**Project kick-off: solar walking robot kit**

A consumer brand that sells science toys wants a small two-legged walking robot, built by children of eight and over and driven by sunlight alone. It is a first lesson in gears and solar power, so the child should be able to see the drive at work. The brand has it made under contract, 100,000 kits a year.

The same kit must also build a dinosaur, a beetle and a drill vehicle, whose own pieces are settled. The shared parts must offer them 4 mm wheel pegs, 3.7 mm link pegs, clips for 3 mm pins, and a turning 2.2 mm hexagon socket for the drill. This project covers only the walking robot.

Targets:
- Size, standing with its arms down: at most 110 mm wide, 70 mm deep and 120 mm high.
- Mass: at most 75 g.
- Power: 1.5 V and 0.1 W in full sun, with no battery.
- Speed: at least 40 mm/s on a smooth, level floor in full sun. It must not fall over as it walks.
- The arms are set by hand and stay where they are put.
- A child builds it without tools, screws or glue, and can rebuild it 20 times.
- It survives a 20 N push straight down on its head.
- It plays and lies in summer sun; allow for 60 °C in the plastic.
- It meets EN 71 and ASTM F963.

The factory cost should stay below 4.50 US dollars a boxed kit.

The maker is a contract toy moulder. Its tools open in a straight line and have no slides. It has labour for soldering, a few press fits and packing, but none for building robots.

---

## What the sun gives, and what the floor can take

A 40 x 25 mm panel receives about 1 W in full sun. Cells of about 10 % give 1.5 V at 70 mA, or 0.105 W. I pair it with a coreless 6 x 14 mm motor, which has no cogging to overcome at the start. At 1.2 mN m an ampere, and with 10 mA lost to friction, it gives 0.07 mN m. It runs free at about 12,000 rpm.

The robot should come to about 57 g, or 0.56 N. On 28.8 mm wheels with a friction of 0.7, the wheels slip at 0.56 x 0.7 x 14.4 = 5.6 mN m. The drive should exceed that, so that it can't stall on the floor.

## Walking without balancing

A true walker lifts one foot and must bring its weight over the other. With the wheels 24.7 mm from the middle and the weight about 54 mm up, the body would lean some 25 degrees each step. That needs extra joints to shift the weight, and a bump in the floor could tip it over.

I keep both feet down. Each leg swings from a hip and carries a driven wheel at the ankle. An eccentric on the main axle, 19.1 mm below the hip, moves the leg. Its throw of 2.0 mm swings the leg 6 degrees each way, and the ankle 46.2 mm below the hip travels 9.7 mm. The two eccentrics stand 180 degrees apart, so the legs alternate.

Gears down each leg could drive the ankle wheels, but they add pieces and friction. Instead an upper wheel on the main axle meshes with the lower wheel through its tread. Both have 36 teeth of module 0.75 and are 28.8 mm across. The swing moves their centres only between 27.1 and 27.3 mm, so the teeth always overlap by 1.4 mm or more. A throw of 4 mm would open the centres to 27.8 mm and leave 0.9 mm.

The height limit bounds the wheels. At 40 mm across they would raise the axle by 16 mm and the helmet's ears to 121 mm.

## A 261:1 train folded round its own axle

The motor's 8-tooth pinion drives a 38-tooth wheel, and three 10:38 stages follow: 4.75 x 3.8 x 3.8 x 3.8 = 261. At about 60 % efficiency the axle gets 0.07 x 261 x 0.6 = 11 mN m, twice the slip torque, and turns at 46 rpm unloaded. One stage fewer would leave about 3 mN m, below slip.

In a row, the train would put the motor 37.8 mm from the main axle. With the drill drive on the other side, a level box would be over 80 mm long, against 70 mm of depth. So the second gear idles on the main axle, and the motor sits only 18.55 mm away. The case is 52 mm long without its clips.

The three compound gears are one acetal moulding used three times, which saves tools. They run on smooth 2 mm steel, two on fixed shafts and one on the main axle. Ball bearings would cost too much for a tooth force of 11 / 7.6 = 1.4 N.

## Keeping the body upright on free ankles

The feet must rock, or the wheels would lift as the legs swing. A free ankle would let the body topple. Even with all 57 g at 50 mm above the ankles, the weight tips it with 28 N mm a radian.

Each shin therefore ends in two moulded leaves that bear on the foot, 8 mm below the ankle. A leaf 3.4 mm wide, about 1.15 mm thick and 15.8 mm long gives some 0.74 N/mm, or 47 N mm a radian. I count on 40 a side, nearly three times the need. A stiff tail between the leaves stops the ankle at about 8 degrees.

Toe and heel rollers catch the foot. They stand 0.5 mm higher than the driven wheel, so the wheel carries the weight.

## Joints for small hands

A plain interference fit would swing between loose and immovable with normal moulding scatter. The push-fit sockets bear on narrow crush ribs instead, mostly three that press 0.05 mm. Keyed pegs have a flat, so that face, jaws and shoulders can't turn.

The lower wheels snap over split axles. Their barbs slope behind, so a pull takes the wheels off again. Each arm turns on a 5.2 mm pin, and a slit finger clicks into 20 flutes. The arm and hand weigh 4 g and need at most about 0.039 N x 25 mm = 1 mN m; I expect the clicks to hold about 5.

## Mouldings without slides

At 100,000 a year the body is injection moulded in ABS, which softens only near 90 °C and bears the snaps. The case is a see-through grade. Walls are 1.15 mm. Nearly 50 g of the robot is mouldings. If 30 g of that is plain wall, 2 mm walls would add 30 x 0.85 / 1.15 = 22 g and pass the 75 g limit.

With no slides, the barbs and lips need a window or an open side for the tool; small beads strip out of the mould. The case and face split at the middle plane, so their bosses and side pegs lie along the tool's opening. The shafts are cut and pointed from wire, and the two axles are headed, because they need collars and knurls for their gears.

## Panel, motor and leads

Panel and motor are bought and soldered together at the factory. There is no plug, switch or circuit board: shade stops the robot. The panel sits on two foam strips in the helmet. The leads pass two clips, make a loop of slack and enter a slot in the left case half, which grips them and takes a pull off the solder. A rib in the right half stands 0.4 mm ahead of the motor, in case warmth loosens its seat.

## Building and rebuilding

The wired motor goes down through the helmet and into the left case half. Shafts, axles and gears follow from the open side, then the drill drive and the right half. Hubs, claws, face, helmet, shoulders and jaws are pushed on outside. Each foot takes its rollers and leg; the leg is hung on the case, and the upper wheel traps it. Lower wheels, wheel labels and arms come last. A hole behind the motor lets a pin push it out.

## Check against the brief

- **Size:** met, at 95 mm wide, about 62 mm deep in full stride and 105 mm high, against 110, 70 and 120.
- **Mass:** met, at about 57 g; drawn volumes suggest up to 63 g, against 75.
- **Power:** met only with cool cells, at 1.5 V and 0.105 W. Silicon loses about 0.4 % a degree, so 60 °C leaves 0.09 W: the panel needs cells of about 12 %.
- **Speed and standing:** to be tested. At 90 mm a turn, 46 rpm gives up to 69 mm/s unloaded.
- **Arms, hand assembly and 20 rebuilds:** to be tested. Crush ribs lose some grip each time; if they slip, they must press harder.
- **20 N push:** to be tested, once the leg's neck is thicker. Shared equally, it puts 10 x 11.65 = 117 N mm on the leg's neck, 7.6 x 2.3 mm, or 17 MPa. All on one leg it makes 35 MPa, close to what ABS bears cold and too much at 60 °C. The neck must be thicker: 3 mm gives 20 MPa.
- **60 °C, EN 71 and ASTM F963:** to be tested. Heat may relax the leaves, so their creep must be worked out before release.
- **Other models:** met; the 4 and 3.7 mm pegs, 3 mm clips and turning 2.2 mm drill socket are there.
- **Visible drive:** met by the see-through case.
- **Tools without slides:** drawn for it; a draft check of every piece must still show it.
- **Factory labour:** met, with four solder joints and three press fits.
- **Cost:** not costed; quotes must come in below 4.50 dollars. One motor, plain bearings, the shared gear and straight-opening tools serve it.

Some weaknesses remain. Each lower wheel rolls round its upper wheel as the leg swings, so the sides run faster in turn and the robot waddles, by an estimated 20 degrees each way. It can't steer, and I expect it to climb only about 3 degrees. There is no slip clutch, so a child who forces the wheels loads the gears. This stays open: unless the teeth are shown to bear it, a clutch must be added. Panel and motor can only be replaced together.

design.py (build123d, millimetres) builds the pieces and their assembly, and ends with product, the parts list, where each made piece names the folder of its shop programs. Its other words: bodies: what moves as one, the first standing still; joins: how the copies of a body hold; joints: a tree, each at 0 in the pose drawn; stops: copies that meet at the end of a range; loops: pins that close a linkage; couples: gears, screws, belts and cables; followers: pushed along until they touch; rolls: how it runs on the floor; cables: drawn only; order: each copy with the way it comes from, and how far; show: about six seconds of the product at work; along: threaded on before the wire is fixed; limbs: a latch, tab or flap that bends as part of its piece; yearly: how many are made in a year; spec: the ratings, loads, sizes and flows of such a product; drives: what moves each axis. Part 1 of 3:

FILE: design.py
"""Solar walking robot, the biped of a four-in-one construction kit. It faces -y; its left is +x."""
import math

from build123d import *


# ---------------------------------------------------------------- mouldings and fits
WALL = 1.15
DRAFT = 1.0
SLIGHT = 0.7  # draft of ribs, pegs and bores
PEG_DRAFT = 0.8
PLAY, STEEL_PLAY, FLOAT = 0.2, 0.1, 0.15  # running fits: between mouldings, on a steel shaft, along a shaft
GRIP = 0.05  # press fits that a child opens and shuts: the peg flattens the points of the crush ribs
KNURL_GRIP, MOTOR_GRIP = 0.03, 0.03  # on a knurl, on the motor's shaft and can
DRILL_GRIP = 0.08  # the drill drive's gears and coupling, which a child pushes on their shafts, bear on crush ribs
RIBS, RIB_TIP, FLUTE = 3, 0.04, 0.06  # pointed crush ribs of a socket: count, width at the tip, and the gap round the peg between them
KEY_HALF = 48  # half the angle that the flat of a keyed peg spans
LAND = 3.0  # straight length of a press fit
LEAD = 0.3  # lead-in chamfers
SNAP_D, BARB_D, BARB_W, SPLIT = 4.0, 4.75, 2.4, 1.2  # split axles of the lower wheels
BEAD = 0.22  # catches that strip out of the mould
FILM = 0.15

# ---------------------------------------------------------------- skeleton
AXLE_Z = 41.4
HIP_RISE = 19.1
LEG = 46.2
THROW = 2.0  # of the eccentrics: the least that gives the stride of 10
CRANK = 25  # the left eccentric, from +y toward +z
CASE_TILT = 43.5
SHOULDER = (8.3, 63.3)
ARM_POSE = {1: 0, -1: -18}
LEFT_ARM_RANGE = (-56, 281)  # its lever meets the jaw both ways; the right arm turns all round
FOOT_POSE = {1: 1.2, -1: -1.4}
ANKLE_RANGE = (-8, 8)  # the foot against the leg, which swings 6 each way
HIP_Z = AXLE_Z + HIP_RISE

# ---------------------------------------------------------------- gear train, in the case's frame: x across, u along, v toward its back
MODULE, PRESSURE, BACKLASH, SHIFT = 0.4, 20, 0.055, 0.45
MOTOR_TEETH, PINION_TEETH, WHEEL_TEETH, CROWN_TEETH, DRILL_TEETH = 8, 10, 38, 28, 12
CLOSER = 0.05  # the teeth push the gears apart through the play of their bores
MESH = MODULE * (PINION_TEETH + WHEEL_TEETH) / 2 - CLOSER
MOTOR_MESH = MODULE * (MOTOR_TEETH + WHEEL_TEETH) / 2 - CLOSER
FACE, GEAR_L, GEAR_STEP = 2.0, 5.1, 2.8  # the long pinions keep the wheels' sides apart through all their end float
AXLE_GEAR_X, AXLE_GEAR_FACE, AXLE_GEAR_L = 3.3, 2.6, 3.7
GEAR_X = [AXLE_GEAR_X - FLOAT - GEAR_L + k * GEAR_STEP for k in (-1, 0, 1)]
PINION_X, PINION_L = -4.9, 4.0
SHAFT_D, SHAFT_L, SHAFT_POINT = 2.0, 15.5, 0.2
LONG_AXLE, SHORT_AXLE = 27.0, 18.0  # round where they run, knurled under their gears
HEX = 1.7  # across the flats of the long axle's ends, which key the hubs
STOP_D, STOP_L = 2.6, 0.8  # the collars that the gears are pressed against
STOP_X = AXLE_GEAR_X + STOP_L
IDLER_BORE = SHAFT_D + 0.08
MOTOR_D, MOTOR_L, MOTOR_X, MOTOR_SHAFT = 6.0, 14.0, 0.0, 0.8  # coreless motor 0614
TAG_R, TAG_ANGLE, TAG_L = 1.1, 60, 1.2  # its two solder tags
CROWN_RING, CROWN_HUB_X = (5.2, 6.2), -7.0
CROWN_ROOT_X = -MODULE * (DRILL_TEETH / 2 + 1.5)
CROWN_BACK_X = CROWN_ROOT_X - 1.2
GEAR_HUB_D, GEAR_RIM_D, GEAR_WEB = 4.8, 11.8, 1.3
DRILL_FROM, COUPLING_U = 19.4, 31.1  # the vehicle's drill drive, which idles in the biped
COUPLING_L, COUPLING_FLANGE = 8.4, 1.2
DRILL_WALLS = (23.7, 29.5)


def polar(radius, angle, about=(0, 0)):
    return about[0] + radius * math.cos(math.radians(angle)), about[1] + radius * math.sin(math.radians(angle))


def bearing(a, b):
    """Direction from a to b, in degrees."""
    return math.degrees(math.atan2(b[1] - a[1], b[0] - a[0]))


MAIN = (0, 0)
MOTOR_REACH, MOTOR_ANGLE = 18.55, 107
MOTOR = polar(MOTOR_REACH, MOTOR_ANGLE)
FIRST = polar(MESH, MOTOR_ANGLE - math.degrees(math.acos((MESH**2 + MOTOR_REACH**2 - MOTOR_MESH**2) / (2 * MESH * MOTOR_REACH))))
THIRD = (MESH, 0)
SHORT = polar(MESH, 56, THIRD)
HIP = polar(HIP_RISE, 90 - CASE_TILT)

# ---------------------------------------------------------------- case
CASE_X, NOSE_X, RECESS_X, POD_X = 10.5, 6.5, 9.1, 16.6
CASE_TOP, CASE_BELLY = 23.2, -5.9
CASE = [(-5.1, -10.3, 2), (14, -10.3, 2), (19.1, CASE_BELLY, 1), (34.6, CASE_BELLY, 2.5), (34.6, 19.1, 2), (22, 19.1, 2), (10.3, CASE_TOP, 2), (-10, CASE_TOP, 2), (-11.9, 21.3, 2), (-10.3, -5.1, 2)]
NOSE = [(31, -1.8), (35.4, -1.8, 2), (39.7, 2.2, 2), (39.7, 15.2, 2), (35.6, 18.8, 2), (31, 18.8)]
RECESS = [(-15, -14), (11.6, -14), (11.6, 11.6, 10), (-15, 11.6)]
POD = [(MOTOR[0] - 4, MOTOR[1] - 4, 3.9), (MOTOR[0] + 4, MOTOR[1] - 4, 3.9), (MOTOR[0] + 4, 22.9, 1.2), (MOTOR[0] - 4, 22.9, 1.5)]
SEAT = [(-10.8, 13.6), (-1.3, 13.6, 3.9), (-1.3, 22.5), (-9.7, 22.5), (-11.2, 21)]
SEAT_X = 3.5
MOTOR_STOP = (1.1, 2.5, 0.4)  # the right half's rib ahead of the motor's rim: width, distance from the motor's axis, gap
LEAD_CHANNEL = [(-5.4, 19), (-2.6, 19), (-2.6, 21.7), (-5.4, 21.7)]
LEAD_SLOT, LEAD_SLOT_ANGLE, LEAD_SLOT_X = (16.8, 20.3), 35, 2.7  # in the left half's back; it grips both leads
DRILL_HOLE_U, DRILL_HOLE_D = 37, 5.4
DRILL_PLANE = Plane((0, 0, SHORT[1]), x_dir=(1, 0, 0), z_dir=(0, 1, 0))
HIP_PEG_D = 5.0
BOSS_X = AXLE_GEAR_X + AXLE_GEAR_L + 0.1  # inner faces of the axles' bearings
FACE_REST, FACE_REST_X = (-6.4, -4.9), 3.5  # the tab under the chin: from y, to y; its half width
JOIN_PINS, JOIN_D = [(21.6, -2.3), (6, 18), (27.2, 15.6)], 2.4
LUG, LUG_D, LUG_X = (-4, 26.4), 5.4, (2.7, 4.5)
SHOULDER_PEG, SHOULDER_PEG_D, SHOULDER_PEG_L = (23.2, 15.6), 5.0, 6.0
HEAD_PEG, HEAD_PEG_D, HEAD_PEG_L = (31.2, 15.6), 4.2, 3.8
BEETLE_PEG, BEETLE_PEG_X = (1.9, 17.5), 19.0  # set off from the motor's pod and the leg
WHEEL_PEG, WHEEL_PEG_X, PAD_X = (29.6, -0.4), 20.8, 12.0
PAD = ((29, 0.4), 8.6, 9.6, 1.6)
CLAW_FORK, FORK_BORE, FORK_X = (22.6, -8.2), 3.0, 3.5
TAIL_FORKS = [((-13.5, 14.8), 6.0, 9.0), ((-12.8, 1.8), 0.0, 3.1)]  # centre, from x, to x
FORK_ANGLE = 183

# ---------------------------------------------------------------- hubs, wheels, legs
HUB_X, DISC_X, CAM_X = RECESS_X + FLOAT, (10.3, 11.7), 14.4
DISC_D, CAM_D = 18.6, 10.2  # the hub's disc and eccentric
CRANK_R, CRANK_D, CENTRE_PIN_D = 4.7, 4.4, 2.2
TREAD_TEETH, TREAD_MODULE, TREAD_PRESSURE, TREAD_W, TREAD_RIB = 36, 0.75, 14.5, 8.2, 0.8
TREAD_DEPTH = (1.2, 1.9)  # addendum and dedendum in modules: long teeth stay in mesh as the leg swings, and deep roots clear them under the robot's weight
TYRE_R = TREAD_MODULE * (TREAD_TEETH / 2 + TREAD_DEPTH[0])
RIM_R = 11.1
UPPER_X, LOWER_X = 19.4, 24.7  # mid planes
DISH = 1.5
UPPER_WEB_X, LOWER_WEB_X = (x + TREAD_W / 2 - DISH for x in (UPPER_X, LOWER_X))
LABEL_D = 2 * RIM_R - 0.8
WHEEL_STUD, WHEEL_STUD_D, WHEEL_STUD_X = (-10.6, 0), 3.0, 26.9  # a little short, so that the arm's lever passes it
RING_OFFSET, RING_D, BOSS_D = 3.6, 16.4, 7.0
LEG_X, SHIN_X, LEG_W = (11.9, 14.2), (14.5, 17.9), 7.6
LEG_BEND = [(LEG_X[0], 6), (LEG_X[0], -35.6), (SHIN_X[0], -38.2), (SHIN_X[0], -60)]
WINDOW = (CAM_D + PLAY, CAM_D + 2 * THROW + 0.6)  # the eccentric runs in it
FRAME = (19.4, 24.6)
ANKLE_PIN_D = 4.6  # the root of the foot's axle
EYE_D, EYE_X = 6.6, LOWER_X - TREAD_W / 2 - FLOAT  # the sleeve that runs on it
SHIN_RIB = (1.2, 1.5, 10.6)  # width, height, top above the ankle
# The shin's edges are two leaves, whose pads bear on the walls of the foot's gap and hold the body upright with
# about 40 N mm a radian a side. They are drawn as moulded, so in a stride the pressed one stands a few tenths into
# its wall. Between them a stiff tail ends the ankle's swing. y, z from the ankle
LEAF_ROOT, LEAF_PAD = 7.8, -8.0
LEAF = [(LEG_W / 2, 10.2), (4.6, 9.2), (5.05, 0), (5.05, -7.2), (5.35, LEAF_PAD, 0.8), (5.0, -8.9), (3.8, -8.9, 0.3), (3.8, 0), (3.4, LEAF_ROOT, 0.45)]
TAIL = [(2.2, LEAF_ROOT, 0.45), (2.2, -2), (1.4, -5), (1.4, -9.9, 0.4), (3.8, -9.9, 0.4), (3.8, -11.3, 0.5)]

# ---------------------------------------------------------------- foot; y from the ankle
ANKLE_Z = TYRE_R
SOLE_Z, ARCH_Z, ARCH_Y = 1.2, 2.5, -13.2
ARCH = [(-32, -4), (24, -4), (24, ARCH_Z), (ARCH_Y + 0.6, ARCH_Z), (ARCH_Y - 0.6, SOLE_Z), (-32, SOLE_Z)]
FOOT_X, INSTEP_X = 10.0, 18.3
ROLLER_D, ROLLER_W, ROLLER_PIN_D, ROLLER_PIN_L = 7.6, 2.0, 2.0, 8.4
ROLLER_LIFT = 0.5  # the rollers stand higher than the driven wheel, so that it carries the weight
ROLLER_Z = ROLLER_D / 2 + ROLLER_LIFT
ROLLERS = {"toe": (17.8, -21), "heel": (15.9, 18)}
CROSS = (6.2, 2.8)  # window over a roller's pins
LIP, LIP_Z = 0.25, (ROLLER_Z - 1.8, ROLLER_Z - 0.95)  # catch under each pin, and its ramp
LIP_ARM = (1.2, 0.9)  # width and thickness of the arm that carries it
ANKLE_GAP = (-5.2, 5.2)
FOOT_PLAN = [(FOOT_X, 4.8), (FOOT_X, -24.6, 2.5), (17.8, -27.9, 13), (25.8, -24.5, 2.5), (26.6, -9), (INSTEP_X, -9), (INSTEP_X, ANKLE_GAP[0]), (14, ANKLE_GAP[0]), (14, 4.8)]
FOOT_SIDE = [(-30, -3), (8, -3), (8, 9.6), (-4.6, 16.5, 4), (-16, 11, 30), (-30, 2.9)]
WING_BACK = [(-17.2, 13), (-9.4, 1.2), (-9.4, -3), (0, -3), (0, 20), (-17.2, 20)]
HEEL_PLAN = [(10.3, 6.2), (12.4, 6.2), (12.4, ANKLE_GAP[1]), (INSTEP_X, ANKLE_GAP[1]), (INSTEP_X, 12.6), (21.8, 12.6), (21.8, 20.7, 1.5), (10.3, 20.7, 1.5)]
HEEL_SIDE = [(3, -3), (23, -3), (23, 3.4), (14.5, 14.8, 2), (9, 20.3, 1.5), (3, 20.3)]
CHEEK_TOP = [(3, 9.2), (15.5, 15.3), (15.5, 22), (3, 22)]
HEEL_WING_TOP = [(10, 2), (15.4, 9.6), (24, 9.6), (24, 22), (10, 22)]
SPINE_X = (12.3, 14.2)
SPINE = [(-6.1, 0), (7, 0), (7, 20.2), (0.8, 19.8, 2), (-6.1, 15.1)]
HEEL_SOCKET = [(14.1, 7), (16.7, 7), (16.7, 11.6), (14.1, 11.6)]
HEEL_PEG, HEEL_PEG_D = (17.4, 5.0), 3.0
COLLAR_D, COLLAR_X = 6.6, SHIN_X[0] - FLOAT
SPLIT_X, BARB_X, FOOT_AXLE_X = 18.6, 27.9, 29.4

# ---------------------------------------------------------------- head
RIM_Z, CREASE_Z, DECK_Z = 84.7, 95.6, 99.3
HELMET = {  # height: half plan from the front to the back
    RIM_Z: [(0, -25.2, 55), (18.7, -19.6, 1.6), (20.6, -8, 8), (19.8, 14, 120), (17.7, 29.4, 2.5), (0, 31.8, 90)],
    95: [(0, -23.7, 53), (18.1, -18.1, 1.6), (20.2, -7.6, 8), (19.45, 14, 120), (17.4, 29, 2.5), (0, 31.4, 88)],
    106: [(0, -20.8, 48), (16.7, -15.3, 1.6), (19.7, -7, 8), (19.05, 14, 120), (17, 28.4, 2.5), (0, 30.8, 86)],
}
ROOF_SLOPE = 25
ROOF = [(20.2, -30), (20.2, -2, 150), (19.4, 16, 150), (18.4, 36)]
CROWN_LINE = [(-30, 80), (36, 80), (36, 99.6), (16, 104.2, 50), (4.8, 105.05, 1.2), (2.3, 102.3, 0.6), (-30, 101.3)]
HELMET_CEILING = [(-30, 80), (36, 80), (36, 98), (17, 102.3), (10.5, 102.3), (10.5, 100.6), (-30, 99.9)]
RIM_LINE = [(-32, RIM_Z), (2.5, RIM_Z, 2), (6, 87.6, 2), (15, 87.8, 2), (20.8, 94.2, 1.2), (27.5, 92.2), (38, 92.2)]
REAR_NOTCH, REAR_NOTCH_Y = [(-7.5, 90), (7.5, 90), (7, 95), (-7, 95)], 27.5
PANEL, PANEL_Y = (25, 40, 2.5), 4.7
PAD_AT, PAD_SIZE = (2.5, 8), (2.5, 4, 0.1)  # solder pads under the panel
LEAD_D, BEND, PINCH = 0.6, 2.2, 0.55  # the leads, their least radius, and the slots that grip them
FOAM, FOAM_AT = (4.5, 20, 1), (9.7, 9)
WELL = (12.9, -15.7, 27.4)  # half width, front, back
WINDOWS = [(10.5, -13.2, -3), (6.7, 4, 13.5), (6.7, 16.5, 27)]  # half width, front, back
HEAD_SOCKET, HEAD_SOCKET_D = (9, 0.5), 3.8
CROSS_RIBS = [(HEAD_SOCKET[1], 93), (15, 95.5)]  # y, lower edge
FRONT_CLIP_X, REAR_CLIP, WIRE_CLIP = 2.6, (8.2, 21), (5.3, 25.2)
BROW = [(98.7, 5.1, -20.15), (102.4, 6.7, -18)]  # z, half width, y
EYE = [(7.2, 102.4), (4.8, 99.9), (5.9, 97.3), (8.7, 97.3), (9.7, 99.9)]
GROOVE_Y, RIM_NOTCH, RIM_NOTCH_D = 8.8, (-1.5, RIM_Z), 2.4
FACE_X, FACE_TOP, FACE_BACK, FACE_LUG_X = 15.8, 89.3, 2.9, 14.2
FACE_FRONT = [(-3, 68.9), (5.1, 70.3), (7.1, 77.5), (FACE_X, 77.9, 0.8), (FACE_X, FACE_TOP - 0.15), (HEAD_SOCKET[0], FACE_TOP), (-3, FACE_TOP - 0.25)]
FACE_PLAN = [(-3, -12.3), (17, -7), (17, FACE_BACK - 0.1), (FACE_LUG_X, FACE_BACK), (-3, FACE_BACK - 0.35)]
FACE_SIDE = [(-15, 66), (-12, 67), (8, 79), (8, 95), (-15, 95)]
FACE_ROOM = [*FACE_FRONT[:4], (FACE_X, FACE_TOP - 0.5), FACE_FRONT[-1]], [*FACE_PLAN[:2], (17, FACE_BACK - 0.6), FACE_PLAN[-1]]  # front, plan
VISOR = [(0, 76.4), (14.9, 78.9), (14.9, 88.6), (0, 88.9)]
MOUTH = [(0, 71.1), (5.4, 72), (7.1, 78.6), (0, 78.8)]
CHEEK_LABEL, CHEEK_AT = (9, 9.4), (-2.3, 83.6)

# ---------------------------------------------------------------- jaws; y, z from the pivot boss
JAW_AT, JAW_TILT = (12.5, 85.3), 20
JAW_X = (7.4, 21, 26.5)  # tip, inner rim, outer face
JAW_SIDE = [(-34, -7.4), (-1, -7.7, 3), (4, -4.6, 2), (4, 8, 1.8), (-5.2, 8, 1.8), (-11.6, -1.2, 0.3), (-13.2, -0.2, 0.8), (-34, -0.2)]
JAW_RIM = [(JAW_X[0], -24.5), (17.4, -24.1, 1), (19.2, -21.6), (JAW_X[1], -11), (JAW_X[1], 20)]
JAW_SKIN = [(JAW_X[2], 20), (JAW_X[2], -10, 30), (25.5, -19, 25), (22.9, -28.5, 2.6), (15, -31.2, 28), (JAW_X[0], -31.9, 30), (0, -32.2), (0, 20)]
JAW_LEAN = [(-8.5, 0.96), (9, 1.01)]  # z, width: the lower edge leans in
JAW_PEG, JAW_PEG_D, JAW_PEG_L = (-8.4, -3.7), 4.6, 3.3
JAW_LEVER = [(2.5, -4.4), (15.9, 0.2, 2.4), (15.9, 5, 2.4), (2.5, 5.2)]
LEVER_BEND = [(JAW_X[1], 9.9), (26.4, 10.2), (26.4, 20)]
JAW_EYE = (13.2, 2.3)
JAW_NOTCH = [(6, -4.6), (-3.6, -3.6, 3.4), (-3.6, 3.6, 3.4), (6, 3.9)]
JAW_TONGUE = (-30.9, -29.7, -5.8, -1.9)

# ---------------------------------------------------------------- shoulders, arms, hands; y, z from the shoulder axis
BLOCK_X = (CASE_X, 30.2)
BLOCK = [(-7, 5.2, 1.5), (-3.2, -2.6, 2), (0, -4.3, 2), (4.6, -2.6, 2), (4.4, 2.6, 2), (-0.2, 9.4, 2), (-5, 9, 2)]
ARM_X, BAND_X, ARM_SEAT_X = 30.4, 35.6, 37.8
# The arm turns on a stout pin. A thin finger, slit from it, carries the barb and a ridge that clicks into the flutes of the eye
SHOULDER_PIN_D, SHOULDER_PIN_X, ARM_BORE = 5.2, 39.6, 5.35
FINGER_W, FINGER_SLIT, FINGER_BARB = 2.6, (0.6, 1.42), (1.6, 0.35)  # the slit from and to, off the axis; the barb's width and catch
SHOULDER_BARB_X = ARM_SEAT_X + 0.1
CLICKS, CLICK_DEPTH, CLICK_X = 20, 0.3, 36.2
FINGER_TILT = 360 / CLICKS
SHELL = [(8.4, 5.2, 2), (2.2, 11, 25), (-8.2, 15.4, 6), (-20.8, 2.2, 17), (-15.9, -13.1, 3), (-9.3, -15.9, 25), (-3, -16.9, 1.8)]
DOME = [(BAND_X, 0.965), (37.2, 0.91), (38.6, 0.79), (39.7, 0.59), (40.3, 0.36), (40.5, 0.12)]  # x, size of the outline
HUB_WEB = ((2.9, -1.5), 3, 5.2, 0, -27)  # joins the eye to the shell's rear wall
LEVER_PIN, LEVER_PIN_X = (-20.3, 23.3), WHEEL_STUD_X + 1  # a little short, so that it passes the wheel's stud
LEVER = [(-13.4, 8), (-5.8, 12), (-18.8, 25), (-21.9, 21.9)]
FOREARM = [(1.6, -7.4), (-4, -15.6), (-3.4, -18.5, 4), (-4.3, -23, 6), (-7.6, -26.7), (-7.6, -29.2), (3.9, -27.5, 1.5), (9.2, -12, 2.2)]
FOREARM_X = 35.4
TOE, TOE_X = [(-7, -26.5), (-11.7, -28.2, 0.5), (-11.6, -30.1, 0.5), (-7, -29.4)], (29.7, 33.4)
PRONGS = (2, -1.2, -4.4)
HAND_AT, HAND_TILT, HAND_PEG_S = (-1.1, -23.1), 42, 23.0
HAND_PEG, HAND_SEAT_X = (5.6, 2.4), 39.0
HAND_GRIP, HAND_RIB = 0.08, 0.3  # a firmer fit on broader ribs, since the arm is set by its hand
BLADE = {  # distance from its wide end: (x, half width) at the rim, the crease and the ridge
    0: [(28, 5.4), (39, 5), (47.6, 1.7)],
    5.5: [(28, 6.5), (38.3, 6.1), (47.6, 1.9)],
    29.5: [(28, 3.1), (44.4, 2.2), (46.4, 1.7)],
    34.8: [(28, 1.8), (44.4, 1.1), (45.9, 0.8)],
}
BLADE_RIM = [(30.2, -1), (30.2, 7), (35.7, 11.4), (41.3, 35.5)]
BLADE_ENDS = [(27, 0.05), (48.5, 0.5), (48.5, 27.8), (41.3, 34.5), (27, 34.75)]
BLADE_ROOM = [(27, 1.2), (48.5, 1.65), (48.5, 26.8), (43.8, 27), (43.6, 30.6), (41.6, 32.4), (27, 32.7)]
BLADE_GROOVE = [(45.4, 28.4), (48, 28), (48, 29.8), (45.4, 29.4)]
BLADE_TAB = (1.8, 5.2, 29.7)  # from, to, x
BLADE_WINDOW = (1.7, 14.6, 1.3)  # from, to, half width
BLADE_STEP = [(46.5, -1), (45.9, BLADE_WINDOW[1] - 0.2), (49, BLADE_WINDOW[1]), (49, -1)]  # the ridge stands lower beside the window
CLAW = [(2.4, 1.2, 2), (-1.2, 2.8, 2), (-3.2, -1, 2), (-8.8, -5.6, 1.5), (-8.6, -11.4), (-7.2, -11.4), (-6.4, -9), (-5.2, -11), (-4, -10.4), (-5.2, -6.6, 1), (1.8, -2.6, 2)]
CLAW_X = 7.4  # the dinosaur's forelimbs, which stay behind the case


# ================================================================ sketch helpers
def at_x(x):
    """Sketch plane across the robot; points are (y, z)."""
    return Plane.YZ.offset(x)


def at_y(y):
    """Points are (x, z); the normal is -y."""
    return Plane.XZ.offset(-y)


def at_z(z):
    """Points are (x, y)."""
    return Plane.XY.offset(z)


def corners(points):
    """Each corner with its radius, the directions into and out of it, and which way round the outline runs."""
    spots = [Vector(*p[:2]) for p in points]
    sense = math.copysign(1, sum(a.cross(b).Z for a, b in zip(spots, spots[1:] + spots[:1])))
    for k, p in enumerate(points):
        into, out = (spots[k] - spots[k - 1]).normalized(), (spots[(k + 1) % len(spots)] - spots[k]).normalized()
        yield spots[k], p[2] if len(p) > 2 else 0, into, out, sense


def inset(points, by):
    """The outline moved inward, its corner radii following."""
    moved = []
    for spot, radius, into, out, sense in corners(points):
        inward = Vector(0, 0, sense).cross(into + out) / (1 + into.dot(out))
        convex = math.copysign(1, into.cross(out).Z * sense)
        moved.append((spot.X + by * inward.X, spot.Y + by * inward.Y, radius and max(radius - convex * by, 0.25)))
    return moved


def sketch(points, plane):
    """A face from corners (a, b) or rounded corners (a, b, radius)."""
    runs = []
    for spot, radius, into, out, _ in corners(points):
        half = math.acos(max(-1, min(1, into.dot(out)))) / 2
        reach = radius * math.tan(half)
        middle = spot + (out - into).normalized() * radius * (1 / math.cos(half) - 1) if radius else None
        runs.append((spot - into * reach, middle, spot + out * reach))
    edges = []
    for (start, middle, end), following in zip(runs, runs[1:] + runs[:1]):
        if middle is not None:
            edges.append(Edge.make_three_point_arc(start, middle, end))
        edges.append(Edge.make_line(end, following[0]))
    return onto(plane, edges)


def onto(plane, edges):
    """The face that these edges bound, laid on the plane and facing as it does."""
    face = Face(Wire(edges))
    return plane * (face if face.normal_at().Z > 0 else -face)


def tapered(points, plane, amount, draft=DRAFT):
    """The two sections of a drafted extrusion."""
    return [sketch(points, plane), sketch(inset(points, abs(amount) * math.tan(math.radians(draft))), plane.offset(amount))]


def disc(centre, d, plane):
    return onto(plane, [Edge.make_circle(d / 2, Plane((*centre, 0)))])


def coned(centre, d, plane, amount, draft=SLIGHT):
    """The two sections of a drafted peg or bore."""
    return [disc(centre, d, plane), disc(centre, d - 2 * abs(amount) * math.tan(math.radians(draft)), plane.offset(amount))]


def keyed(centre, d, plane, facing=0):
    """A round section with one flat."""
    a, b, c = (polar(d / 2, facing + angle, centre) for angle in (KEY_HALF, 180, -KEY_HALF))
    return onto(plane, [Edge.make_three_point_arc(a, b, c), Edge.make_line(c, a)])


def crush_rib(spot, facing, grip=GRIP, tip=RIB_TIP):
    """A pointed rib on the flat wall of a socket: it touches the peg at spot, where the peg faces that way."""
    foot = FLUTE + grip / 2 + tip / 2
    return [to_robot(p, spot, facing) for p in ((FLUTE, -foot), (-grip / 2, -tip / 2), (-grip / 2, tip / 2), (FLUTE, foot))]


def ribbed(centre, d, plane, flat=None, grip=GRIP, gap=FLUTE):
    """The socket for a peg of diameter d, which bears only on its pointed ribs; flat is the direction of a key face, which takes the place of one rib."""
    wall, point = d / 2 + gap, (d - grip) / 2
    tip, foot = math.degrees(RIB_TIP / 2 / point), math.degrees((RIB_TIP / 2 + wall - point) / wall)
    key = math.degrees(math.acos(d / 2 * math.cos(math.radians(KEY_HALF)) / wall))
    halves, step, edges = [foot if flat is None else key, *[foot] * (RIBS - 1)], 360 / RIBS, []
    for k, half in enumerate(halves):
        at, following = (flat or 0) + k * step, halves[(k + 1) % RIBS]
        rib = [polar(r, at + angle, centre) for r, angle in ((wall, -half), (point, -tip), (point, 0), (point, tip), (wall, half))]
        if half == key:
            edges.append(Edge.make_line(rib[0], rib[-1]))
        else:
            edges += [Edge.make_line(*rib[:2]), Edge.make_three_point_arc(*rib[1:4]), Edge.make_line(*rib[3:])]
        edges.append(Edge.make_three_point_arc(rib[-1], polar(wall, at + step / 2, centre), polar(wall, at + step - following, centre)))
    return onto(plane, edges)


def hex_socket(plane):
    """The socket for a hexagon end, with a crush rib on every other flat."""
    points = []
    for k, corner in enumerate(hexagon(HEX + FLUTE)):
        points += [corner, *(crush_rib(polar(HEX / 2, 60 * k + 30), 60 * k + 30) if k % 2 else [])]
    return sketch(points, plane)


def slimmed(d, length):
    """The diameter of a keyed peg, and of its socket, so far from the root."""
    return d - 2 * length * math.tan(math.radians(PEG_DRAFT))


def keyed_peg(centre, d, x, length, facing):
    """The sections of a keyed peg that stands on x: root, end and chamfer."""
    end = slimmed(d, length - LEAD)
    return [keyed(centre, size, at_x(x + along), facing) for along, size in ((0, d), (length - LEAD, end), (length, end - 2 * LEAD))]


def keyed_socket(centre, d, x, length, facing):
    """Its ribs rise toward the floor, so the peg grips only as it goes home."""
    return [ribbed(centre, slimmed(d, along), at_x(x + along), facing, grip) for along, grip in ((0, GRIP / 2), (length + 0.2, GRIP))]


def oblong(centre, a, b, radius=0, angle=0):
    spots = [(-a / 2, -b / 2), (a / 2, -b / 2), (a / 2, b / 2), (-a / 2, b / 2)]
    return [(*polar(math.hypot(*p), bearing((0, 0), p) + angle, centre), radius) for p in spots]


def span(a0, a1, b0, b1, radius=0):
    return [(a0, b0, radius), (a1, b0, radius), (a1, b1, radius), (a0, b1, radius)]


def hexagon(across):
    return [polar(across / math.sqrt(3), 60 * k) for k in range(6)]


def both_sides(half):
    return half + [(-p[0], *p[1:]) for p in half[::-1] if p[0]]


def sized(points, factor):
    return [tuple(v * factor for v in p) for p in points]


def toothed(plane, teeth, module=MODULE, shift=0.0, addendum=1.0, dedendum=1.35, pressure=PRESSURE, backlash=BACKLASH, turn=0.0, less=0.0):
    """An involute gear's section with a tooth at the angle turn; less shrinks it all round, for draft."""
    angle, pitch = math.radians(pressure), module * teeth / 2
    base, tip, root = pitch * math.cos(angle), pitch + module * (addendum + shift), pitch - module * (dedendum - shift)
    thick = module * (math.pi / 2 + 2 * shift * math.tan(angle)) - backlash - 2 * less

    def flank(radius, centre, side):
        lean = math.acos(min(1, base / radius))
        half = thick / (2 * pitch) + math.tan(angle) - angle - math.tan(lean) + lean
        return polar(radius - less, centre + side * math.degrees(half))

    start, edges, step = max(base, root), [], 360 / teeth
    for k in range(teeth):
        centre = turn + k * step
        for side in (-1, 1):
            edges.append(Edge.make_three_point_arc(*(flank(r, centre, side) for r in (start, (start + tip) / 2, tip)[::-side])))
            if start > root:
                edges.append(Edge.make_line(flank(root, centre, side), flank(start, centre, side)))
        edges.append(Edge.make_line(flank(tip, centre, -1), flank(tip, centre, 1)))
        edges.append(Edge.make_line(flank(root, centre, 1), flank(root, centre + step, -1)))
    return onto(plane, edges)


def turned(profile):
    """Half section (x, radius) of a body that is revolved about x."""
    return sketch(profile, Plane.XY)


def lead_in(centre, d, plane, way):
    """The chamfer at the mouth of a bore that runs from the plane along way (1 or -1)."""
    return [disc(centre, d + 2 * LEAD, plane), disc(centre, d - 0.2, plane.offset(way * (LEAD + 0.1)))]


def to_robot(spot, origin=(0, AXLE_Z), tilt=CASE_TILT):
    """(y, z) of a point of the case, or of another tilted piece."""
    return polar(math.hypot(*spot), bearing((0, 0), spot) + tilt, origin)


def to_case(spot):
    """(u, v) of a point (y, z) of the robot."""
    return to_robot((spot[0], spot[1] - AXLE_Z), MAIN, -CASE_TILT)


def fork(centre, facing, bore=FORK_BORE, mouth=2.4):
    """Outline of a two-pronged clip that opens toward facing."""
    half = bore / 2 + 1.8
    return [(*to_robot(p[:2], centre, facing), *p[2:]) for p in [(-3, -half), (2, -half, 0.7), (2, -mouth / 2, 0.5), (0, -mouth / 2), (0, mouth / 2), (2, mouth / 2, 0.5), (2, half, 0.7), (-3, half)]]


def border(faces, others):
    """The edges along which these faces meet the others."""
    beyond = {edge for face in others for edge in face.edges()}
    return [edge for face in faces for edge in face.edges() if edge in beyond]


def handed(part, side):
    """Pieces are drawn for the left side; side -1 gives the right one."""
    with BuildPart() as piece:
        add(part)
        if side < 0:
            mirror(about=Plane.YZ, mode=Mode.REPLACE)
    return piece.part


# ================================================================ gear train
def make_motor_can():
    with BuildPart() as can:
        revolve(turned([(0, 0.45), (0, MOTOR_D / 2, 0.4), (MOTOR_L, MOTOR_D / 2), (MOTOR_L, 0), (MOTOR_L - 1, 0), (MOTOR_L - 1, 0.45)]), Axis.X)
        for way in (1, -1):
            extrude(disc(polar(TAG_R, TAG_ANGLE + 90 * way), 0.6, at_x(MOTOR_L)), TAG_L)
    return can.part


def make_motor_rotor():
    with BuildPart() as rotor:
        extrude(disc(MAIN, MOTOR_SHAFT, at_x(PINION_X - MOTOR_X)), MOTOR_X - PINION_X + MOTOR_L - 1.1)
    return rotor.part


def make_motor_pinion():
    """It stands on the table while the motor is pressed in, which leaves it flush with the shaft's end."""
    with BuildPart() as pinion:
        extrude(toothed(at_x(0), MOTOR_TEETH, shift=SHIFT, addendum=0.85), PINION_L)
        extrude(disc(MAIN, MOTOR_SHAFT - MOTOR_GRIP, at_x(0)), PINION_L, mode=Mode.SUBTRACT)
        loft([disc(MAIN, MOTOR_SHAFT + 0.3, at_x(PINION_L)), disc(MAIN, MOTOR_SHAFT - 0.05, at_x(PINION_L / 2))], mode=Mode.SUBTRACT)
    return pinion.part


def gear_wheel():
    return toothed(at_x(0), WHEEL_TEETH, shift=-SHIFT, addendum=1.1, dedendum=1.15)


def gear_recess(face):
    """Half section of the ring that cores a wheel out to its web."""
    hub, rim, deep = GEAR_HUB_D / 2, GEAR_RIM_D / 2, face - GEAR_WEB
    return turned([(0, hub), (deep, hub + 0.1, 0.3), (deep, rim - 0.1, 0.3), (0, rim)])


def make_compound_gear():
    with BuildPart() as gear:
        extrude(gear_wheel(), FACE)
        revolve(gear_recess(FACE), Axis.X, mode=Mode.SUBTRACT)
        extrude(toothed(at_x(FACE), PINION_TEETH, shift=SHIFT, addendum=0.9), GEAR_L - FACE)
        extrude(disc(MAIN, IDLER_BORE, at_x(0)), GEAR_L, mode=Mode.SUBTRACT)
        loft(lead_in(MAIN, IDLER_BORE, at_x(0), 1), mode=Mode.SUBTRACT)
    return gear.part


def make_axle_gear():
    """It is pressed on its knurl until the floor of its counterbore meets the axle's collar."""
    with BuildPart() as gear:
        extrude(gear_wheel(), AXLE_GEAR_FACE)
        revolve(gear_recess(AXLE_GEAR_FACE), Axis.X, mode=Mode.SUBTRACT)
        loft(coned(MAIN, GEAR_HUB_D, at_x(AXLE_GEAR_FACE), AXLE_GEAR_L - AXLE_GEAR_FACE, DRAFT))
        extrude(disc(MAIN, SHAFT_D - KNURL_GRIP, at_x(0)), AXLE_GEAR_L, mode=Mode.SUBTRACT)
        extrude(disc(MAIN, STOP_D + 0.2, at_x(0)), STOP_L, mode=Mode.SUBTRACT)
        loft(lead_in(MAIN, SHAFT_D - 0.35, at_x(STOP_L), 1), mode=Mode.SUBTRACT)
    return gear.part


def make_crown_gear():
    """It is pushed on its knurl by hand, inside the case, until it meets the shoulder of the short axle."""
    inner, outer = CROWN_RING
    with BuildPart() as crown:
        extrude(disc(MAIN, 2 * outer + 0.2, at_x(CROWN_BACK_X)), CROWN_ROOT_X - CROWN_BACK_X)
        loft(coned(MAIN, GEAR_HUB_D, at_x(CROWN_BACK_X), CROWN_HUB_X - CROWN_BACK_X, DRAFT))
        for k in range(CROWN_TEETH):
            angle = k * 360 / CROWN_TEETH
            middle = polar((inner + outer) / 2, angle)
            loft([sketch(oblong(middle, outer - inner, width, angle=angle), at_x(CROWN_ROOT_X + rise)) for rise, width in ((0, 0.88), (2.4 * MODULE, 0.18))])
        extrude(ribbed(MAIN, SHAFT_D, at_x(CROWN_HUB_X), grip=DRILL_GRIP), CROWN_ROOT_X - CROWN_HUB_X, mode=Mode.SUBTRACT)
        loft(lead_in(MAIN, SHAFT_D - 0.35, at_x(CROWN_ROOT_X), -1), mode=Mode.SUBTRACT)
    return crown.part


def make_drill_pinion():
    """Like the motor's pinion it is pressed flush on the table."""
    with BuildPart() as pinion:
        extrude(toothed(at_x(0), DRILL_TEETH, addendum=0.9, dedendum=1.25), PINION_L)
        extrude(ribbed(MAIN, SHAFT_D, at_x(0), grip=DRILL_GRIP), PINION_L, mode=Mode.SUBTRACT)
        loft(lead_in(MAIN, SHAFT_D, at_x(PINION_L), -1), mode=Mode.SUBTRACT)
    return pinion.part


def make_coupling():
    seat = DRILL_FROM + SHAFT_L - COUPLING_U
    with BuildPart() as coupling:
        revolve(turned([(0, 0), (0, 4.6), (COUPLING_FLANGE, 4.55), (COUPLING_FLANGE, 2.4), (COUPLING_L, 2.28), (COUPLING_L, 0)]), Axis.X)
        extrude(ribbed(MAIN, SHAFT_D, at_x(0), grip=DRILL_GRIP), seat, mode=Mode.SUBTRACT)
        loft(lead_in(MAIN, SHAFT_D, at_x(0), 1), mode=Mode.SUBTRACT)
        loft(tapered(hexagon(2.2), at_x(COUPLING_L), seat + 1.2 - COUPLING_L), mode=Mode.SUBTRACT)  # socket for the vehicle's drill
    return coupling.part


def make_round_shaft():
    r, c = SHAFT_D / 2, SHAFT_POINT
    with BuildPart() as shaft:
        revolve(turned([(0, 0), (0, r - c), (c, r), (SHAFT_L - c, r), (SHAFT_L, r - c), (SHAFT_L, 0)]), Axis.X)
    return shaft.part


def axle_profile(length, collar_from):
    """Half section (x, radius) of an axle, whose collar ends at the axle gear's counterbore."""
    r, c, end = SHAFT_D / 2, 0.3, length / 2
    return [(-end, 0), (-end, r - c), (c - end, r), (collar_from, r), (collar_from, STOP_D / 2), (STOP_X, STOP_D / 2), (STOP_X, r), (end - c, r), (end, r - c), (end, 0)]


def make_long_axle():
    with BuildPart() as axle:
        revolve(turned(axle_profile(LONG_AXLE, AXLE_GEAR_X)), Axis.X)
        for way in (1, -1):
            start = at_x(way * HUB_X)
            extrude(disc(MAIN, STOP_D, start) - sketch(hexagon(HEX), start), way * LONG_AXLE / 2, mode=Mode.SUBTRACT)
    return axle.part


def make_short_axle():
    with BuildPart() as axle:
        revolve(turned(axle_profile(SHORT_AXLE, CROWN_ROOT_X)), Axis.X)
    return axle.part


# ================================================================ case
def case_room():
    """The hollow of a case half."""
    with BuildPart() as room:
        loft([sketch(inset(CASE, by), at_x(x)) for x, by in ((0, WALL), (CASE_X - 1.9, WALL + 0.15), (CASE_X - WALL, WALL + 0.7))], ruled=True)
        loft(tapered(inset(NOSE, WALL), at_x(0), NOSE_X - WALL))
        loft(tapered(inset(RECESS, -WALL), at_x(CASE_X), RECESS_X - WALL - CASE_X), mode=Mode.SUBTRACT)
    return room.part


def under_fork():
    """The way of the core that forms the back of the outer tail clip."""
    centre, x, _ = TAIL_FORKS[0]
    return tapered(oblong(centre, 4.3, 6.8, angle=FORK_ANGLE), at_x(x), -x, -SLIGHT)


def lead_slot():
    """The leads are pressed into it, and it takes a pull off their solder joints."""
    return [sketch(oblong(LEAD_SLOT, 4, width, angle=LEAD_SLOT_ANGLE), at_x(x)) for x, width in ((0, PINCH + 0.45), (0.8, PINCH + 0.02), (LEAD_SLOT_X, PINCH - 0.02))]


def face_rest():
    """The tab on the case's back on which the face stands, so that a push on the head doesn't twist its pegs."""
    (y0, z0), (y1, z1) = FACE_SIDE[1:3]
    top = [(y, z0 + (z1 - z0) * (y - y0) / (y1 - y0)) for y in FACE_REST]
    return [to_case(p) for p in (*top, *((y, z - 5.5) for y, z in top[::-1]))]

def case_half(side):
    roof = CASE_X - WALL
    with BuildPart() as case:
        loft([sketch(inset(CASE, by), at_x(x)) for x, by in ((0, 0), (CASE_X - 1.2, 0.12), (CASE_X, 1.3))], ruled=True)
        loft(tapered(NOSE, at_x(0), NOSE_X))
        loft(tapered(RECESS, at_x(CASE_X), RECESS_X - CASE_X), mode=Mode.SUBTRACT)
        loft(tapered(POD, at_x(RECESS_X), POD_X - RECESS_X, SLIGHT))
        loft(tapered(oblong(*PAD), at_x(roof), PAD_X - roof))

        # clips for the other models' tail, horn and claws
        loft(under_fork(), mode=Mode.SUBTRACT)
        for centre, x0, x1 in TAIL_FORKS:
            loft(tapered(fork(centre, FORK_ANGLE), at_x(x0), min(x1, RECESS_X - 0.1) - x0, SLIGHT))
            extrude(disc(centre, FORK_BORE, at_x(x0)), x1 - x0, mode=Mode.SUBTRACT)
        loft(tapered(fork(CLAW_FORK, -90, mouth=1.8), at_x(0), FORK_X, SLIGHT))
        extrude(disc(CLAW_FORK, FORK_BORE - GRIP, at_x(0)), FORK_X, mode=Mode.SUBTRACT)

        loft(tapered(face_rest(), at_x(0), FACE_REST_X, SLIGHT))

        # bar on two lugs, for the link that carries the helmet in the vehicle and the beetle
        lug = [(LUG[0] - 3.4, 22.4), (LUG[0] + 3.4, 22.4), (LUG[0] + 2.5, LUG[1] + LUG_D / 2, 2.3), (LUG[0] - 2.5, LUG[1] + LUG_D / 2, 2.3)]
        extrude(sketch(lug, at_x(LUG_X[0])), LUG_X[1] - LUG_X[0])
        extrude(disc(LUG, 3.4, at_x(0)), LUG_X[0])
        loft(coned(LUG, 1.6, at_x(LUG_X[1]), 1 - LUG_X[1]), mode=Mode.SUBTRACT)
        add(case_room(), mode=Mode.SUBTRACT)

        # pegs outside
        for centre, d, length in ((SHOULDER_PEG, SHOULDER_PEG_D, SHOULDER_PEG_L), (HEAD_PEG, HEAD_PEG_D, HEAD_PEG_L)):
            extrude(keyed(centre, d, at_x(CASE_X), 90), -0.5)
            loft(keyed_peg(centre, d, CASE_X, length, 90), ruled=True)
        # split pegs, whose beads keep the beetle's links and the vehicle's front wheels on
        for centre, d, tip in ((BEETLE_PEG, 3.7, BEETLE_PEG_X), (WHEEL_PEG, SNAP_D, WHEEL_PEG_X)):
            r = d / 2
            peg = [(CASE_X - 0.5, 0), (CASE_X - 0.5, r + 0.08), (tip - 1.4, r - 0.02), (tip - 1.1, r + BEAD - 0.02), (tip - 0.9, r + BEAD - 0.02), (tip, r - LEAD), (tip, 0)]
            revolve(Pos(0, *centre) * turned(peg), Axis((0, *centre), (1, 0, 0)))
            loft(tapered(oblong(centre, SPLIT + 0.3, 6), at_x(tip), -7, 2), mode=Mode.SUBTRACT)

        # Each shaft has a boss, and each gear a thrust face on both sides. Where another gear passes, the boss goes on
        # as a half moon. Rows: shaft, end of the boss, end of the half moon, the gear that passes
        left, right = [x + GEAR_L + FLOAT for x in GEAR_X], [FLOAT - x for x in GEAR_X]
        if side > 0:
            bosses = [(FIRST, left[2], left[0], MAIN), (THIRD, left[2], None, None), (MAIN, BOSS_X, None, None), (SHORT, BOSS_X, None, None)]
        else:
            bosses = [(FIRST, right[0], None, None), (THIRD, right[1] + 0.4, right[2], MAIN), (MAIN, right[0] + 0.4, right[1], FIRST), (SHORT, BOSS_X, None, None)]
        for centre, x, reach, passing in bosses:
            top = roof + 0.3 if centre == SHORT else RECESS_X - 0.5
            bore, floor = {MAIN: (SHAFT_D + STEEL_PLAY, RECESS_X), SHORT: (SHAFT_D + STEEL_PLAY, SHORT_AXLE / 2 + 0.3)}.get(centre, (SHAFT_D + 0.04, SHAFT_L / 2 + 0.1))
            loft(coned(centre, 4.8, at_x(top), x - top))
            if reach is not None:
                loft(coned(centre, 4.4, at_x(x), reach - x))
                away = bearing(passing, centre)
                loft(tapered(oblong(polar(-1.8, away, centre), 4, 6, angle=away), at_x(reach), x - reach, SLIGHT), mode=Mode.SUBTRACT)
                loft(coned(centre, SHAFT_D + 0.5, at_x(reach), x - reach), mode=Mode.SUBTRACT)
            extrude(disc(centre, bore, at_x(x)), floor - x, mode=Mode.SUBTRACT)
            loft(lead_in(centre, bore - 0.3, at_x(x), 1), mode=Mode.SUBTRACT)
        extrude(disc(HIP, HIP_PEG_D + 2.4, at_x(roof + 0.3)), -1.9)
        extrude(disc(HIP, HIP_PEG_D + PLAY, at_x(CASE_X)), -3.2, mode=Mode.SUBTRACT)
        loft(lead_in(HIP, HIP_PEG_D + PLAY, at_x(CASE_X), -1), mode=Mode.SUBTRACT)

        # two cross walls bear the drill shaft
        for u in DRILL_WALLS:
            loft(tapered(span(u - 0.1, u + 1.4, CASE_BELLY + 0.7, 18.4), at_x(roof + 0.2), -roof - 0.2, SLIGHT))
        extrude(disc(MAIN, SHAFT_D + STEEL_PLAY, DRILL_PLANE.offset(DRILL_WALLS[0] - 1)), 9, mode=Mode.SUBTRACT)
        extrude(disc(MAIN, DRILL_HOLE_D, DRILL_PLANE.offset(DRILL_HOLE_U)), 4, mode=Mode.SUBTRACT)

        # the halves are pinned together, sockets on the left and pins on the right
        for centre in JOIN_PINS:
            loft(coned(centre, JOIN_D + 2.3, at_x(roof + 0.2), -roof - 0.2))
            if side > 0:
                extrude(ribbed(centre, JOIN_D, at_x(0)), LAND, mode=Mode.SUBTRACT)
                loft(coned(centre, JOIN_D - 0.2, at_x(LAND), roof - LAND), mode=Mode.SUBTRACT)
                loft(lead_in(centre, JOIN_D, at_x(0), 1), mode=Mode.SUBTRACT)
            else:
                revolve(Pos(0, *centre) * turned([(0, 0), (0, JOIN_D / 2), (-2.4, JOIN_D / 2), (-2.7, JOIN_D / 2 - LEAD), (-2.7, 0)]), Axis((0, *centre), (1, 0, 0)))
                loft(coned(centre, JOIN_D - 0.2, at_x(CASE_X), WALL - CASE_X), mode=Mode.SUBTRACT)

        # the left pod holds the motor, 6 x 14; a rib in the right one keeps it there
        back = MOTOR_X + MOTOR_L
        if side > 0:
            loft(tapered(SEAT, at_x(roof + 0.1), SEAT_X - roof - 0.1, SLIGHT))
            loft(coned(MOTOR, MOTOR_D + 0.35, at_x(SEAT_X), back - SEAT_X, 0.55), mode=Mode.SUBTRACT)
            extrude(disc(MOTOR, MOTOR_D + 0.8, at_x(SEAT_X)) - ribbed(MOTOR, MOTOR_D, at_x(SEAT_X), grip=MOTOR_GRIP, gap=0.22), back - SEAT_X)  # its ribs have no draft
            loft(lead_in(MOTOR, MOTOR_D + 0.1, at_x(SEAT_X), 1), mode=Mode.SUBTRACT)
            extrude(disc(MOTOR, MOTOR_D - 1.2, at_x(back)), POD_X - 1.1 - back, mode=Mode.SUBTRACT)
            loft(tapered(LEAD_CHANNEL, at_x(SEAT_X), POD_X - 1.1 - SEAT_X, SLIGHT), mode=Mode.SUBTRACT)
            extrude(disc(MOTOR, 2.4, at_x(POD_X)), -1.1, mode=Mode.SUBTRACT)  # to push the motor out
            loft(lead_slot(), ruled=True, mode=Mode.SUBTRACT)
        else:
            loft(tapered(inset(POD, 1.2), at_x(roof - 1), POD_X - 0.2 - roof, SLIGHT), mode=Mode.SUBTRACT)
            width, clear, gap = MOTOR_STOP
            rib = span(MOTOR[0] - width / 2, MOTOR[0] + width / 2, MOTOR[1] + clear, CASE_TOP - 0.9)
            loft(tapered(rib, at_x(gap - MOTOR_X), POD_X - 1 - gap + MOTOR_X, -SLIGHT))
    return handed(case.part, side)


def make_left_case():
    return case_half(1)


def make_right_case():
    return case_half(-1)


def claw(side):
    with BuildPart() as piece:
        loft(tapered(CLAW, at_x(FORK_X), CLAW_X - FORK_X))
        revolve(turned([(FORK_X, 0), (FORK_X, FORK_BORE / 2), (0.6, FORK_BORE / 2), (LEAD, FORK_BORE / 2 - LEAD), (LEAD, 0)]), Axis.X)
    return handed(piece.part, side)


def make_left_claw():
    return claw(1)


def make_right_claw():
    return claw(-1)


# ================================================================ hubs, wheels, legs, feet
def make_hub():
    cam, crank = (THROW, 0), (CRANK_R, 0)
    with BuildPart() as hub:
        revolve(turned([(HUB_X, 0), (HUB_X, 2.2), (DISC_X[0], 2.4), (DISC_X[0], DISC_D / 2 + 0.3), (DISC_X[1], DISC_D / 2 + 0.25), (DISC_X[1], 0)]), Axis.X)
        loft(coned(cam, CAM_D, at_x(DISC_X[1]), CAM_X - DISC_X[1], 0.55))
        loft(coned(cam, CAM_D - 2 * WALL, at_x(CAM_X), DISC_X[1] - CAM_X, DRAFT), mode=Mode.SUBTRACT)
        loft(tapered(span(-2.5, CRANK_R + CRANK_D / 2 + 0.1, -2.5, 2.5, 2.4), at_x(DISC_X[1]), CAM_X - DISC_X[1]))
        # the upper wheel is pressed on the crank pin, and the centre pin keeps it true
        extrude(disc(crank, CRANK_D, at_x(CAM_X)), LAND)
        loft(coned(crank, CRANK_D - 0.1, at_x(CAM_X + LAND), UPPER_WEB_X + 1 - CAM_X - LAND))
        loft(coned(crank, 2.2, at_x(UPPER_WEB_X + 1), DISC_X[1] - UPPER_WEB_X - 1), mode=Mode.SUBTRACT)
        extrude(disc(MAIN, CENTRE_PIN_D, at_x(CAM_X)), LAND)
        loft(coned(MAIN, CENTRE_PIN_D - 0.1, at_x(CAM_X + LAND), 2))
        extrude(hex_socket(at_x(HUB_X)), LONG_AXLE / 2 - HUB_X, mode=Mode.SUBTRACT)
        loft(lead_in(MAIN, HEX, at_x(HUB_X), 1), mode=Mode.SUBTRACT)
    return hub.part


def tread(middle, driving):
    """A wheel's rim: two staggered rows of teeth with a rib between. The row on the side driving (1 or -1) meshes with the other wheel."""
    reach = (TREAD_W - TREAD_RIB) / 2
    with BuildPart() as rim:
        extrude(disc(MAIN, 2 * TYRE_R, at_x(middle)), TREAD_RIB / 2, both=True)
        for way in (1, -1):
            x = middle + way * TREAD_RIB / 2
            turn = 0 if way == driving else 180 / TREAD_TEETH
            loft([toothed(at_x(x + way * along), TREAD_TEETH, TREAD_MODULE, 0, *TREAD_DEPTH, TREAD_PRESSURE, backlash=0.08, turn=turn, less=less) for along, less in ((0, 0.02), (reach, 0.055))])
        outer = middle + TREAD_W / 2
        loft(coned(MAIN, 2 * RIM_R, at_x(outer), -DISH, 8), mode=Mode.SUBTRACT)
        loft(coned(MAIN, 2 * RIM_R, at_x(outer - TREAD_W), TREAD_W - DISH - WALL, DRAFT), mode=Mode.SUBTRACT)
    return rim.part


def make_upper_wheel():
    crank, ring, web = (CRANK_R, 0), (RING_OFFSET, 0), UPPER_WEB_X
    with BuildPart() as wheel:
        add(tread(UPPER_X, 1))
        # a ring on its inner side keeps the leg on the eccentric
        side = at_x(UPPER_X - TREAD_W / 2)
        extrude(disc(MAIN, 2 * RIM_R + 1.6, side), CAM_X - side.origin.X)
        extrude(disc(MAIN, 2 * RIM_R, side), CAM_X - side.origin.X, mode=Mode.SUBTRACT)
        extrude(disc(ring, RING_D, at_x(web)), 1.1)
        extrude(disc(ring, RING_D - 2, at_x(web)), 1.1, mode=Mode.SUBTRACT)
        extrude(disc(crank, BOSS_D, at_x(web)), 1.3)
        for centre, d, outside in ((crank, CRANK_D, BOSS_D + 0.2), (MAIN, CENTRE_PIN_D, 4.8)):
            loft(coned(centre, outside, at_x(web - WALL), CAM_X - web + WALL))
        for centre, d in ((crank, CRANK_D), (MAIN, CENTRE_PIN_D)):
            extrude(ribbed(centre, d, at_x(CAM_X)), LAND, mode=Mode.SUBTRACT)
            loft(lead_in(centre, d, at_x(CAM_X), 1), mode=Mode.SUBTRACT)
        loft([disc(crank, CRANK_D - GRIP, at_x(CAM_X + LAND)), disc(crank, CRANK_D + 0.2, at_x(web + 1.3))], mode=Mode.SUBTRACT)
        extrude(disc(MAIN, CENTRE_PIN_D - GRIP, at_x(CAM_X + LAND)), 2.4, mode=Mode.SUBTRACT)
        loft(coned(WHEEL_STUD, WHEEL_STUD_D, at_x(web), WHEEL_STUD_X - web, 2.5))
    return wheel.part


def make_lower_wheel():
    inner, web, outer = EYE_X + FLOAT, LOWER_WEB_X, BARB_X - 0.05
    with BuildPart() as wheel:
        add(tread(LOWER_X, -1))
        loft(coned(MAIN, 7.5, at_x(web - WALL), inner - web + WALL))
        extrude(disc(MAIN, 7.5, at_x(web)), outer - web)
        for way in (1, -1):
            extrude(sketch(oblong((6.6 * way, 0), 1.2, 7), at_x(web - WALL)), -2.5)
        extrude(disc(MAIN, SNAP_D + PLAY, at_x(inner)), outer - inner, mode=Mode.SUBTRACT)
        loft(lead_in(MAIN, SNAP_D + PLAY, at_x(inner), 1), mode=Mode.SUBTRACT)
    return wheel.part


def make_leg():
    """The origin is the hip."""
    half, wide, ankle = LEG_W / 2, FRAME[0] / 2, (0, -LEG)
    top, bottom = FRAME[1] / 2 - HIP_RISE, -FRAME[1] / 2 - HIP_RISE
    shin = [(y, z - LEG, *radius) for y, z, *radius in LEAF + TAIL]
    outline = both_sides([(half, half, half - 0.05), (half, top, 1), (wide, top, 4.8), (wide, bottom, 4.8), (half, bottom, 1), *shin])
    with BuildPart() as leg:
        loft(tapered(outline, at_x(LEG_X[0]), SHIN_X[1] - LEG_X[0], SLIGHT))
        extrude(sketch([*LEG_BEND, (SHIN_X[1], LEG_BEND[-1][1]), (SHIN_X[1], -35), (LEG_X[1], -34.2), (LEG_X[1], 6)], at_y(0)), 12, both=True, mode=Mode.INTERSECT)
        extrude(sketch(oblong((0, -HIP_RISE), *WINDOW, 2.6), at_x(LEG_X[0])), LEG_X[1] - LEG_X[0], mode=Mode.SUBTRACT)
        revolve(turned([(LEG_X[0], 0), (LEG_X[0], 3.3), (CASE_X + PLAY, 3.3), (CASE_X + PLAY, HIP_PEG_D / 2), (8, HIP_PEG_D / 2), (7.7, HIP_PEG_D / 2 - LEAD), (7.7, 0)]), Axis.X)
        extrude(disc(MAIN, 6.6, at_x(LEG_X[1])), 0.5)
        loft([disc(MAIN, 3.8, at_x(LEG_X[1] + 0.5)), disc(MAIN, 2.4, at_x(9))], mode=Mode.SUBTRACT)
        # a long eye, backed by a rib, keeps the foot and its wheel square
        width, height, reach = SHIN_RIB
        loft(coned(ankle, EYE_D, at_x(SHIN_X[0]), EYE_X - SHIN_X[0], 0.55))
        loft(tapered(span(-width / 2, width / 2, -LEG, reach - LEG), at_x(SHIN_X[1]), height))
        extrude(disc(ankle, ANKLE_PIN_D + PLAY, at_x(SHIN_X[0])), EYE_X - SHIN_X[0], mode=Mode.SUBTRACT)
        loft(lead_in(ankle, ANKLE_PIN_D + PLAY, at_x(SHIN_X[0]), 1), mode=Mode.SUBTRACT)
    return leg.part


def make_roller():
    r, pin, half, end = ROLLER_D / 2, ROLLER_PIN_D / 2, ROLLER_W / 2, ROLLER_PIN_L / 2
    with BuildPart() as roller:
        revolve(turned([(-end, 0), (-end, pin - 0.2), (0.2 - end, pin), (-half, pin), (-half, r, 0.4), (half, r, 0.4), (half, pin), (end - 0.2, pin), (end, pin - 0.2), (end, 0)]), Axis.X)
    return roller.part


def beside(x, profile, way, by):
    """Sections of a cut along x whose end face at x has draft; by moves it into the foot."""
    lean = math.tan(math.radians(DRAFT))
    points = inset(profile, -by)
    near = Face(Wire.make_polygon([(x - way * (by + lean * z), y, z) for y, z, _ in points]))
    return [near, sketch(points, at_x(x + 12 * way))]


def tops_and_walls(body):
    return [f for f in body.faces() if f.normal_at().Z > 0.3], [f for f in body.faces() if 0 < f.normal_at().Z < 0.3]


def forefoot(by=0.0):
    """Toe and instep; by gives the hollow inside them."""
    with BuildPart() as body:
        loft(tapered(inset(FOOT_PLAN, by), at_z(0), 18, DRAFT))
        extrude(sketch(inset(FOOT_SIDE, by), at_x(5)), 25, mode=Mode.INTERSECT)
        if not by:
            fillet(border(*tops_and_walls(body)), 0.6)
        loft(beside(INSTEP_X, WING_BACK, 1, by), mode=Mode.SUBTRACT)
    return body.part


def heel(by=0.0):
    with BuildPart() as body:
        loft(tapered(inset(HEEL_PLAN, by), at_z(0), 21, DRAFT))
        extrude(sketch(inset(HEEL_SIDE, by), at_x(5)), 25, mode=Mode.INTERSECT)
        loft(beside(12.4, CHEEK_TOP, -1, by), mode=Mode.SUBTRACT)
        loft(beside(INSTEP_X + 0.1, HEEL_WING_TOP, 1, by), mode=Mode.SUBTRACT)
    return body.part


def roller_window(centre):
    """The cross bar of the window over a roller's pins, down to the lips."""
    return tapered(oblong(centre, *CROSS), at_z(LIP_Z[1]), 12, -DRAFT)


def roller_slot(centre):
    return tapered(oblong(centre, ROLLER_W + 0.7, ROLLER_D + 1), at_z(0), 18, 0.55)


def heel_socket():
    """It takes a leg in the beetle."""
    return tapered(HEEL_SOCKET, at_z(13), 9, SLIGHT)


def under_axle():
    """The way of the core that forms the lower half of the axle."""
    return tapered(span(14, 50, -COLLAR_D / 2 - 0.1, COLLAR_D / 2 + 0.1), at_z(ANKLE_Z), -ANKLE_Z, -0.55)


def axle_pocket():
    return tapered(span(14.8, SPLIT_X - 1.2, -0.7, 0.7, 0.4), at_z(ANKLE_Z + 3), -4)


def lip_arms(x, y):
    """The middles of the two arms that hang from the foot's skin, on the ankle's side of a roller's pins."""
    across, toward = ROLLER_W / 2 + 0.45 + LIP_ARM[0] / 2, -math.copysign(1, y)
    return [(x + way * across, y + toward * (CROSS[1] + LIP_ARM[1]) / 2) for way in (1, -1)]
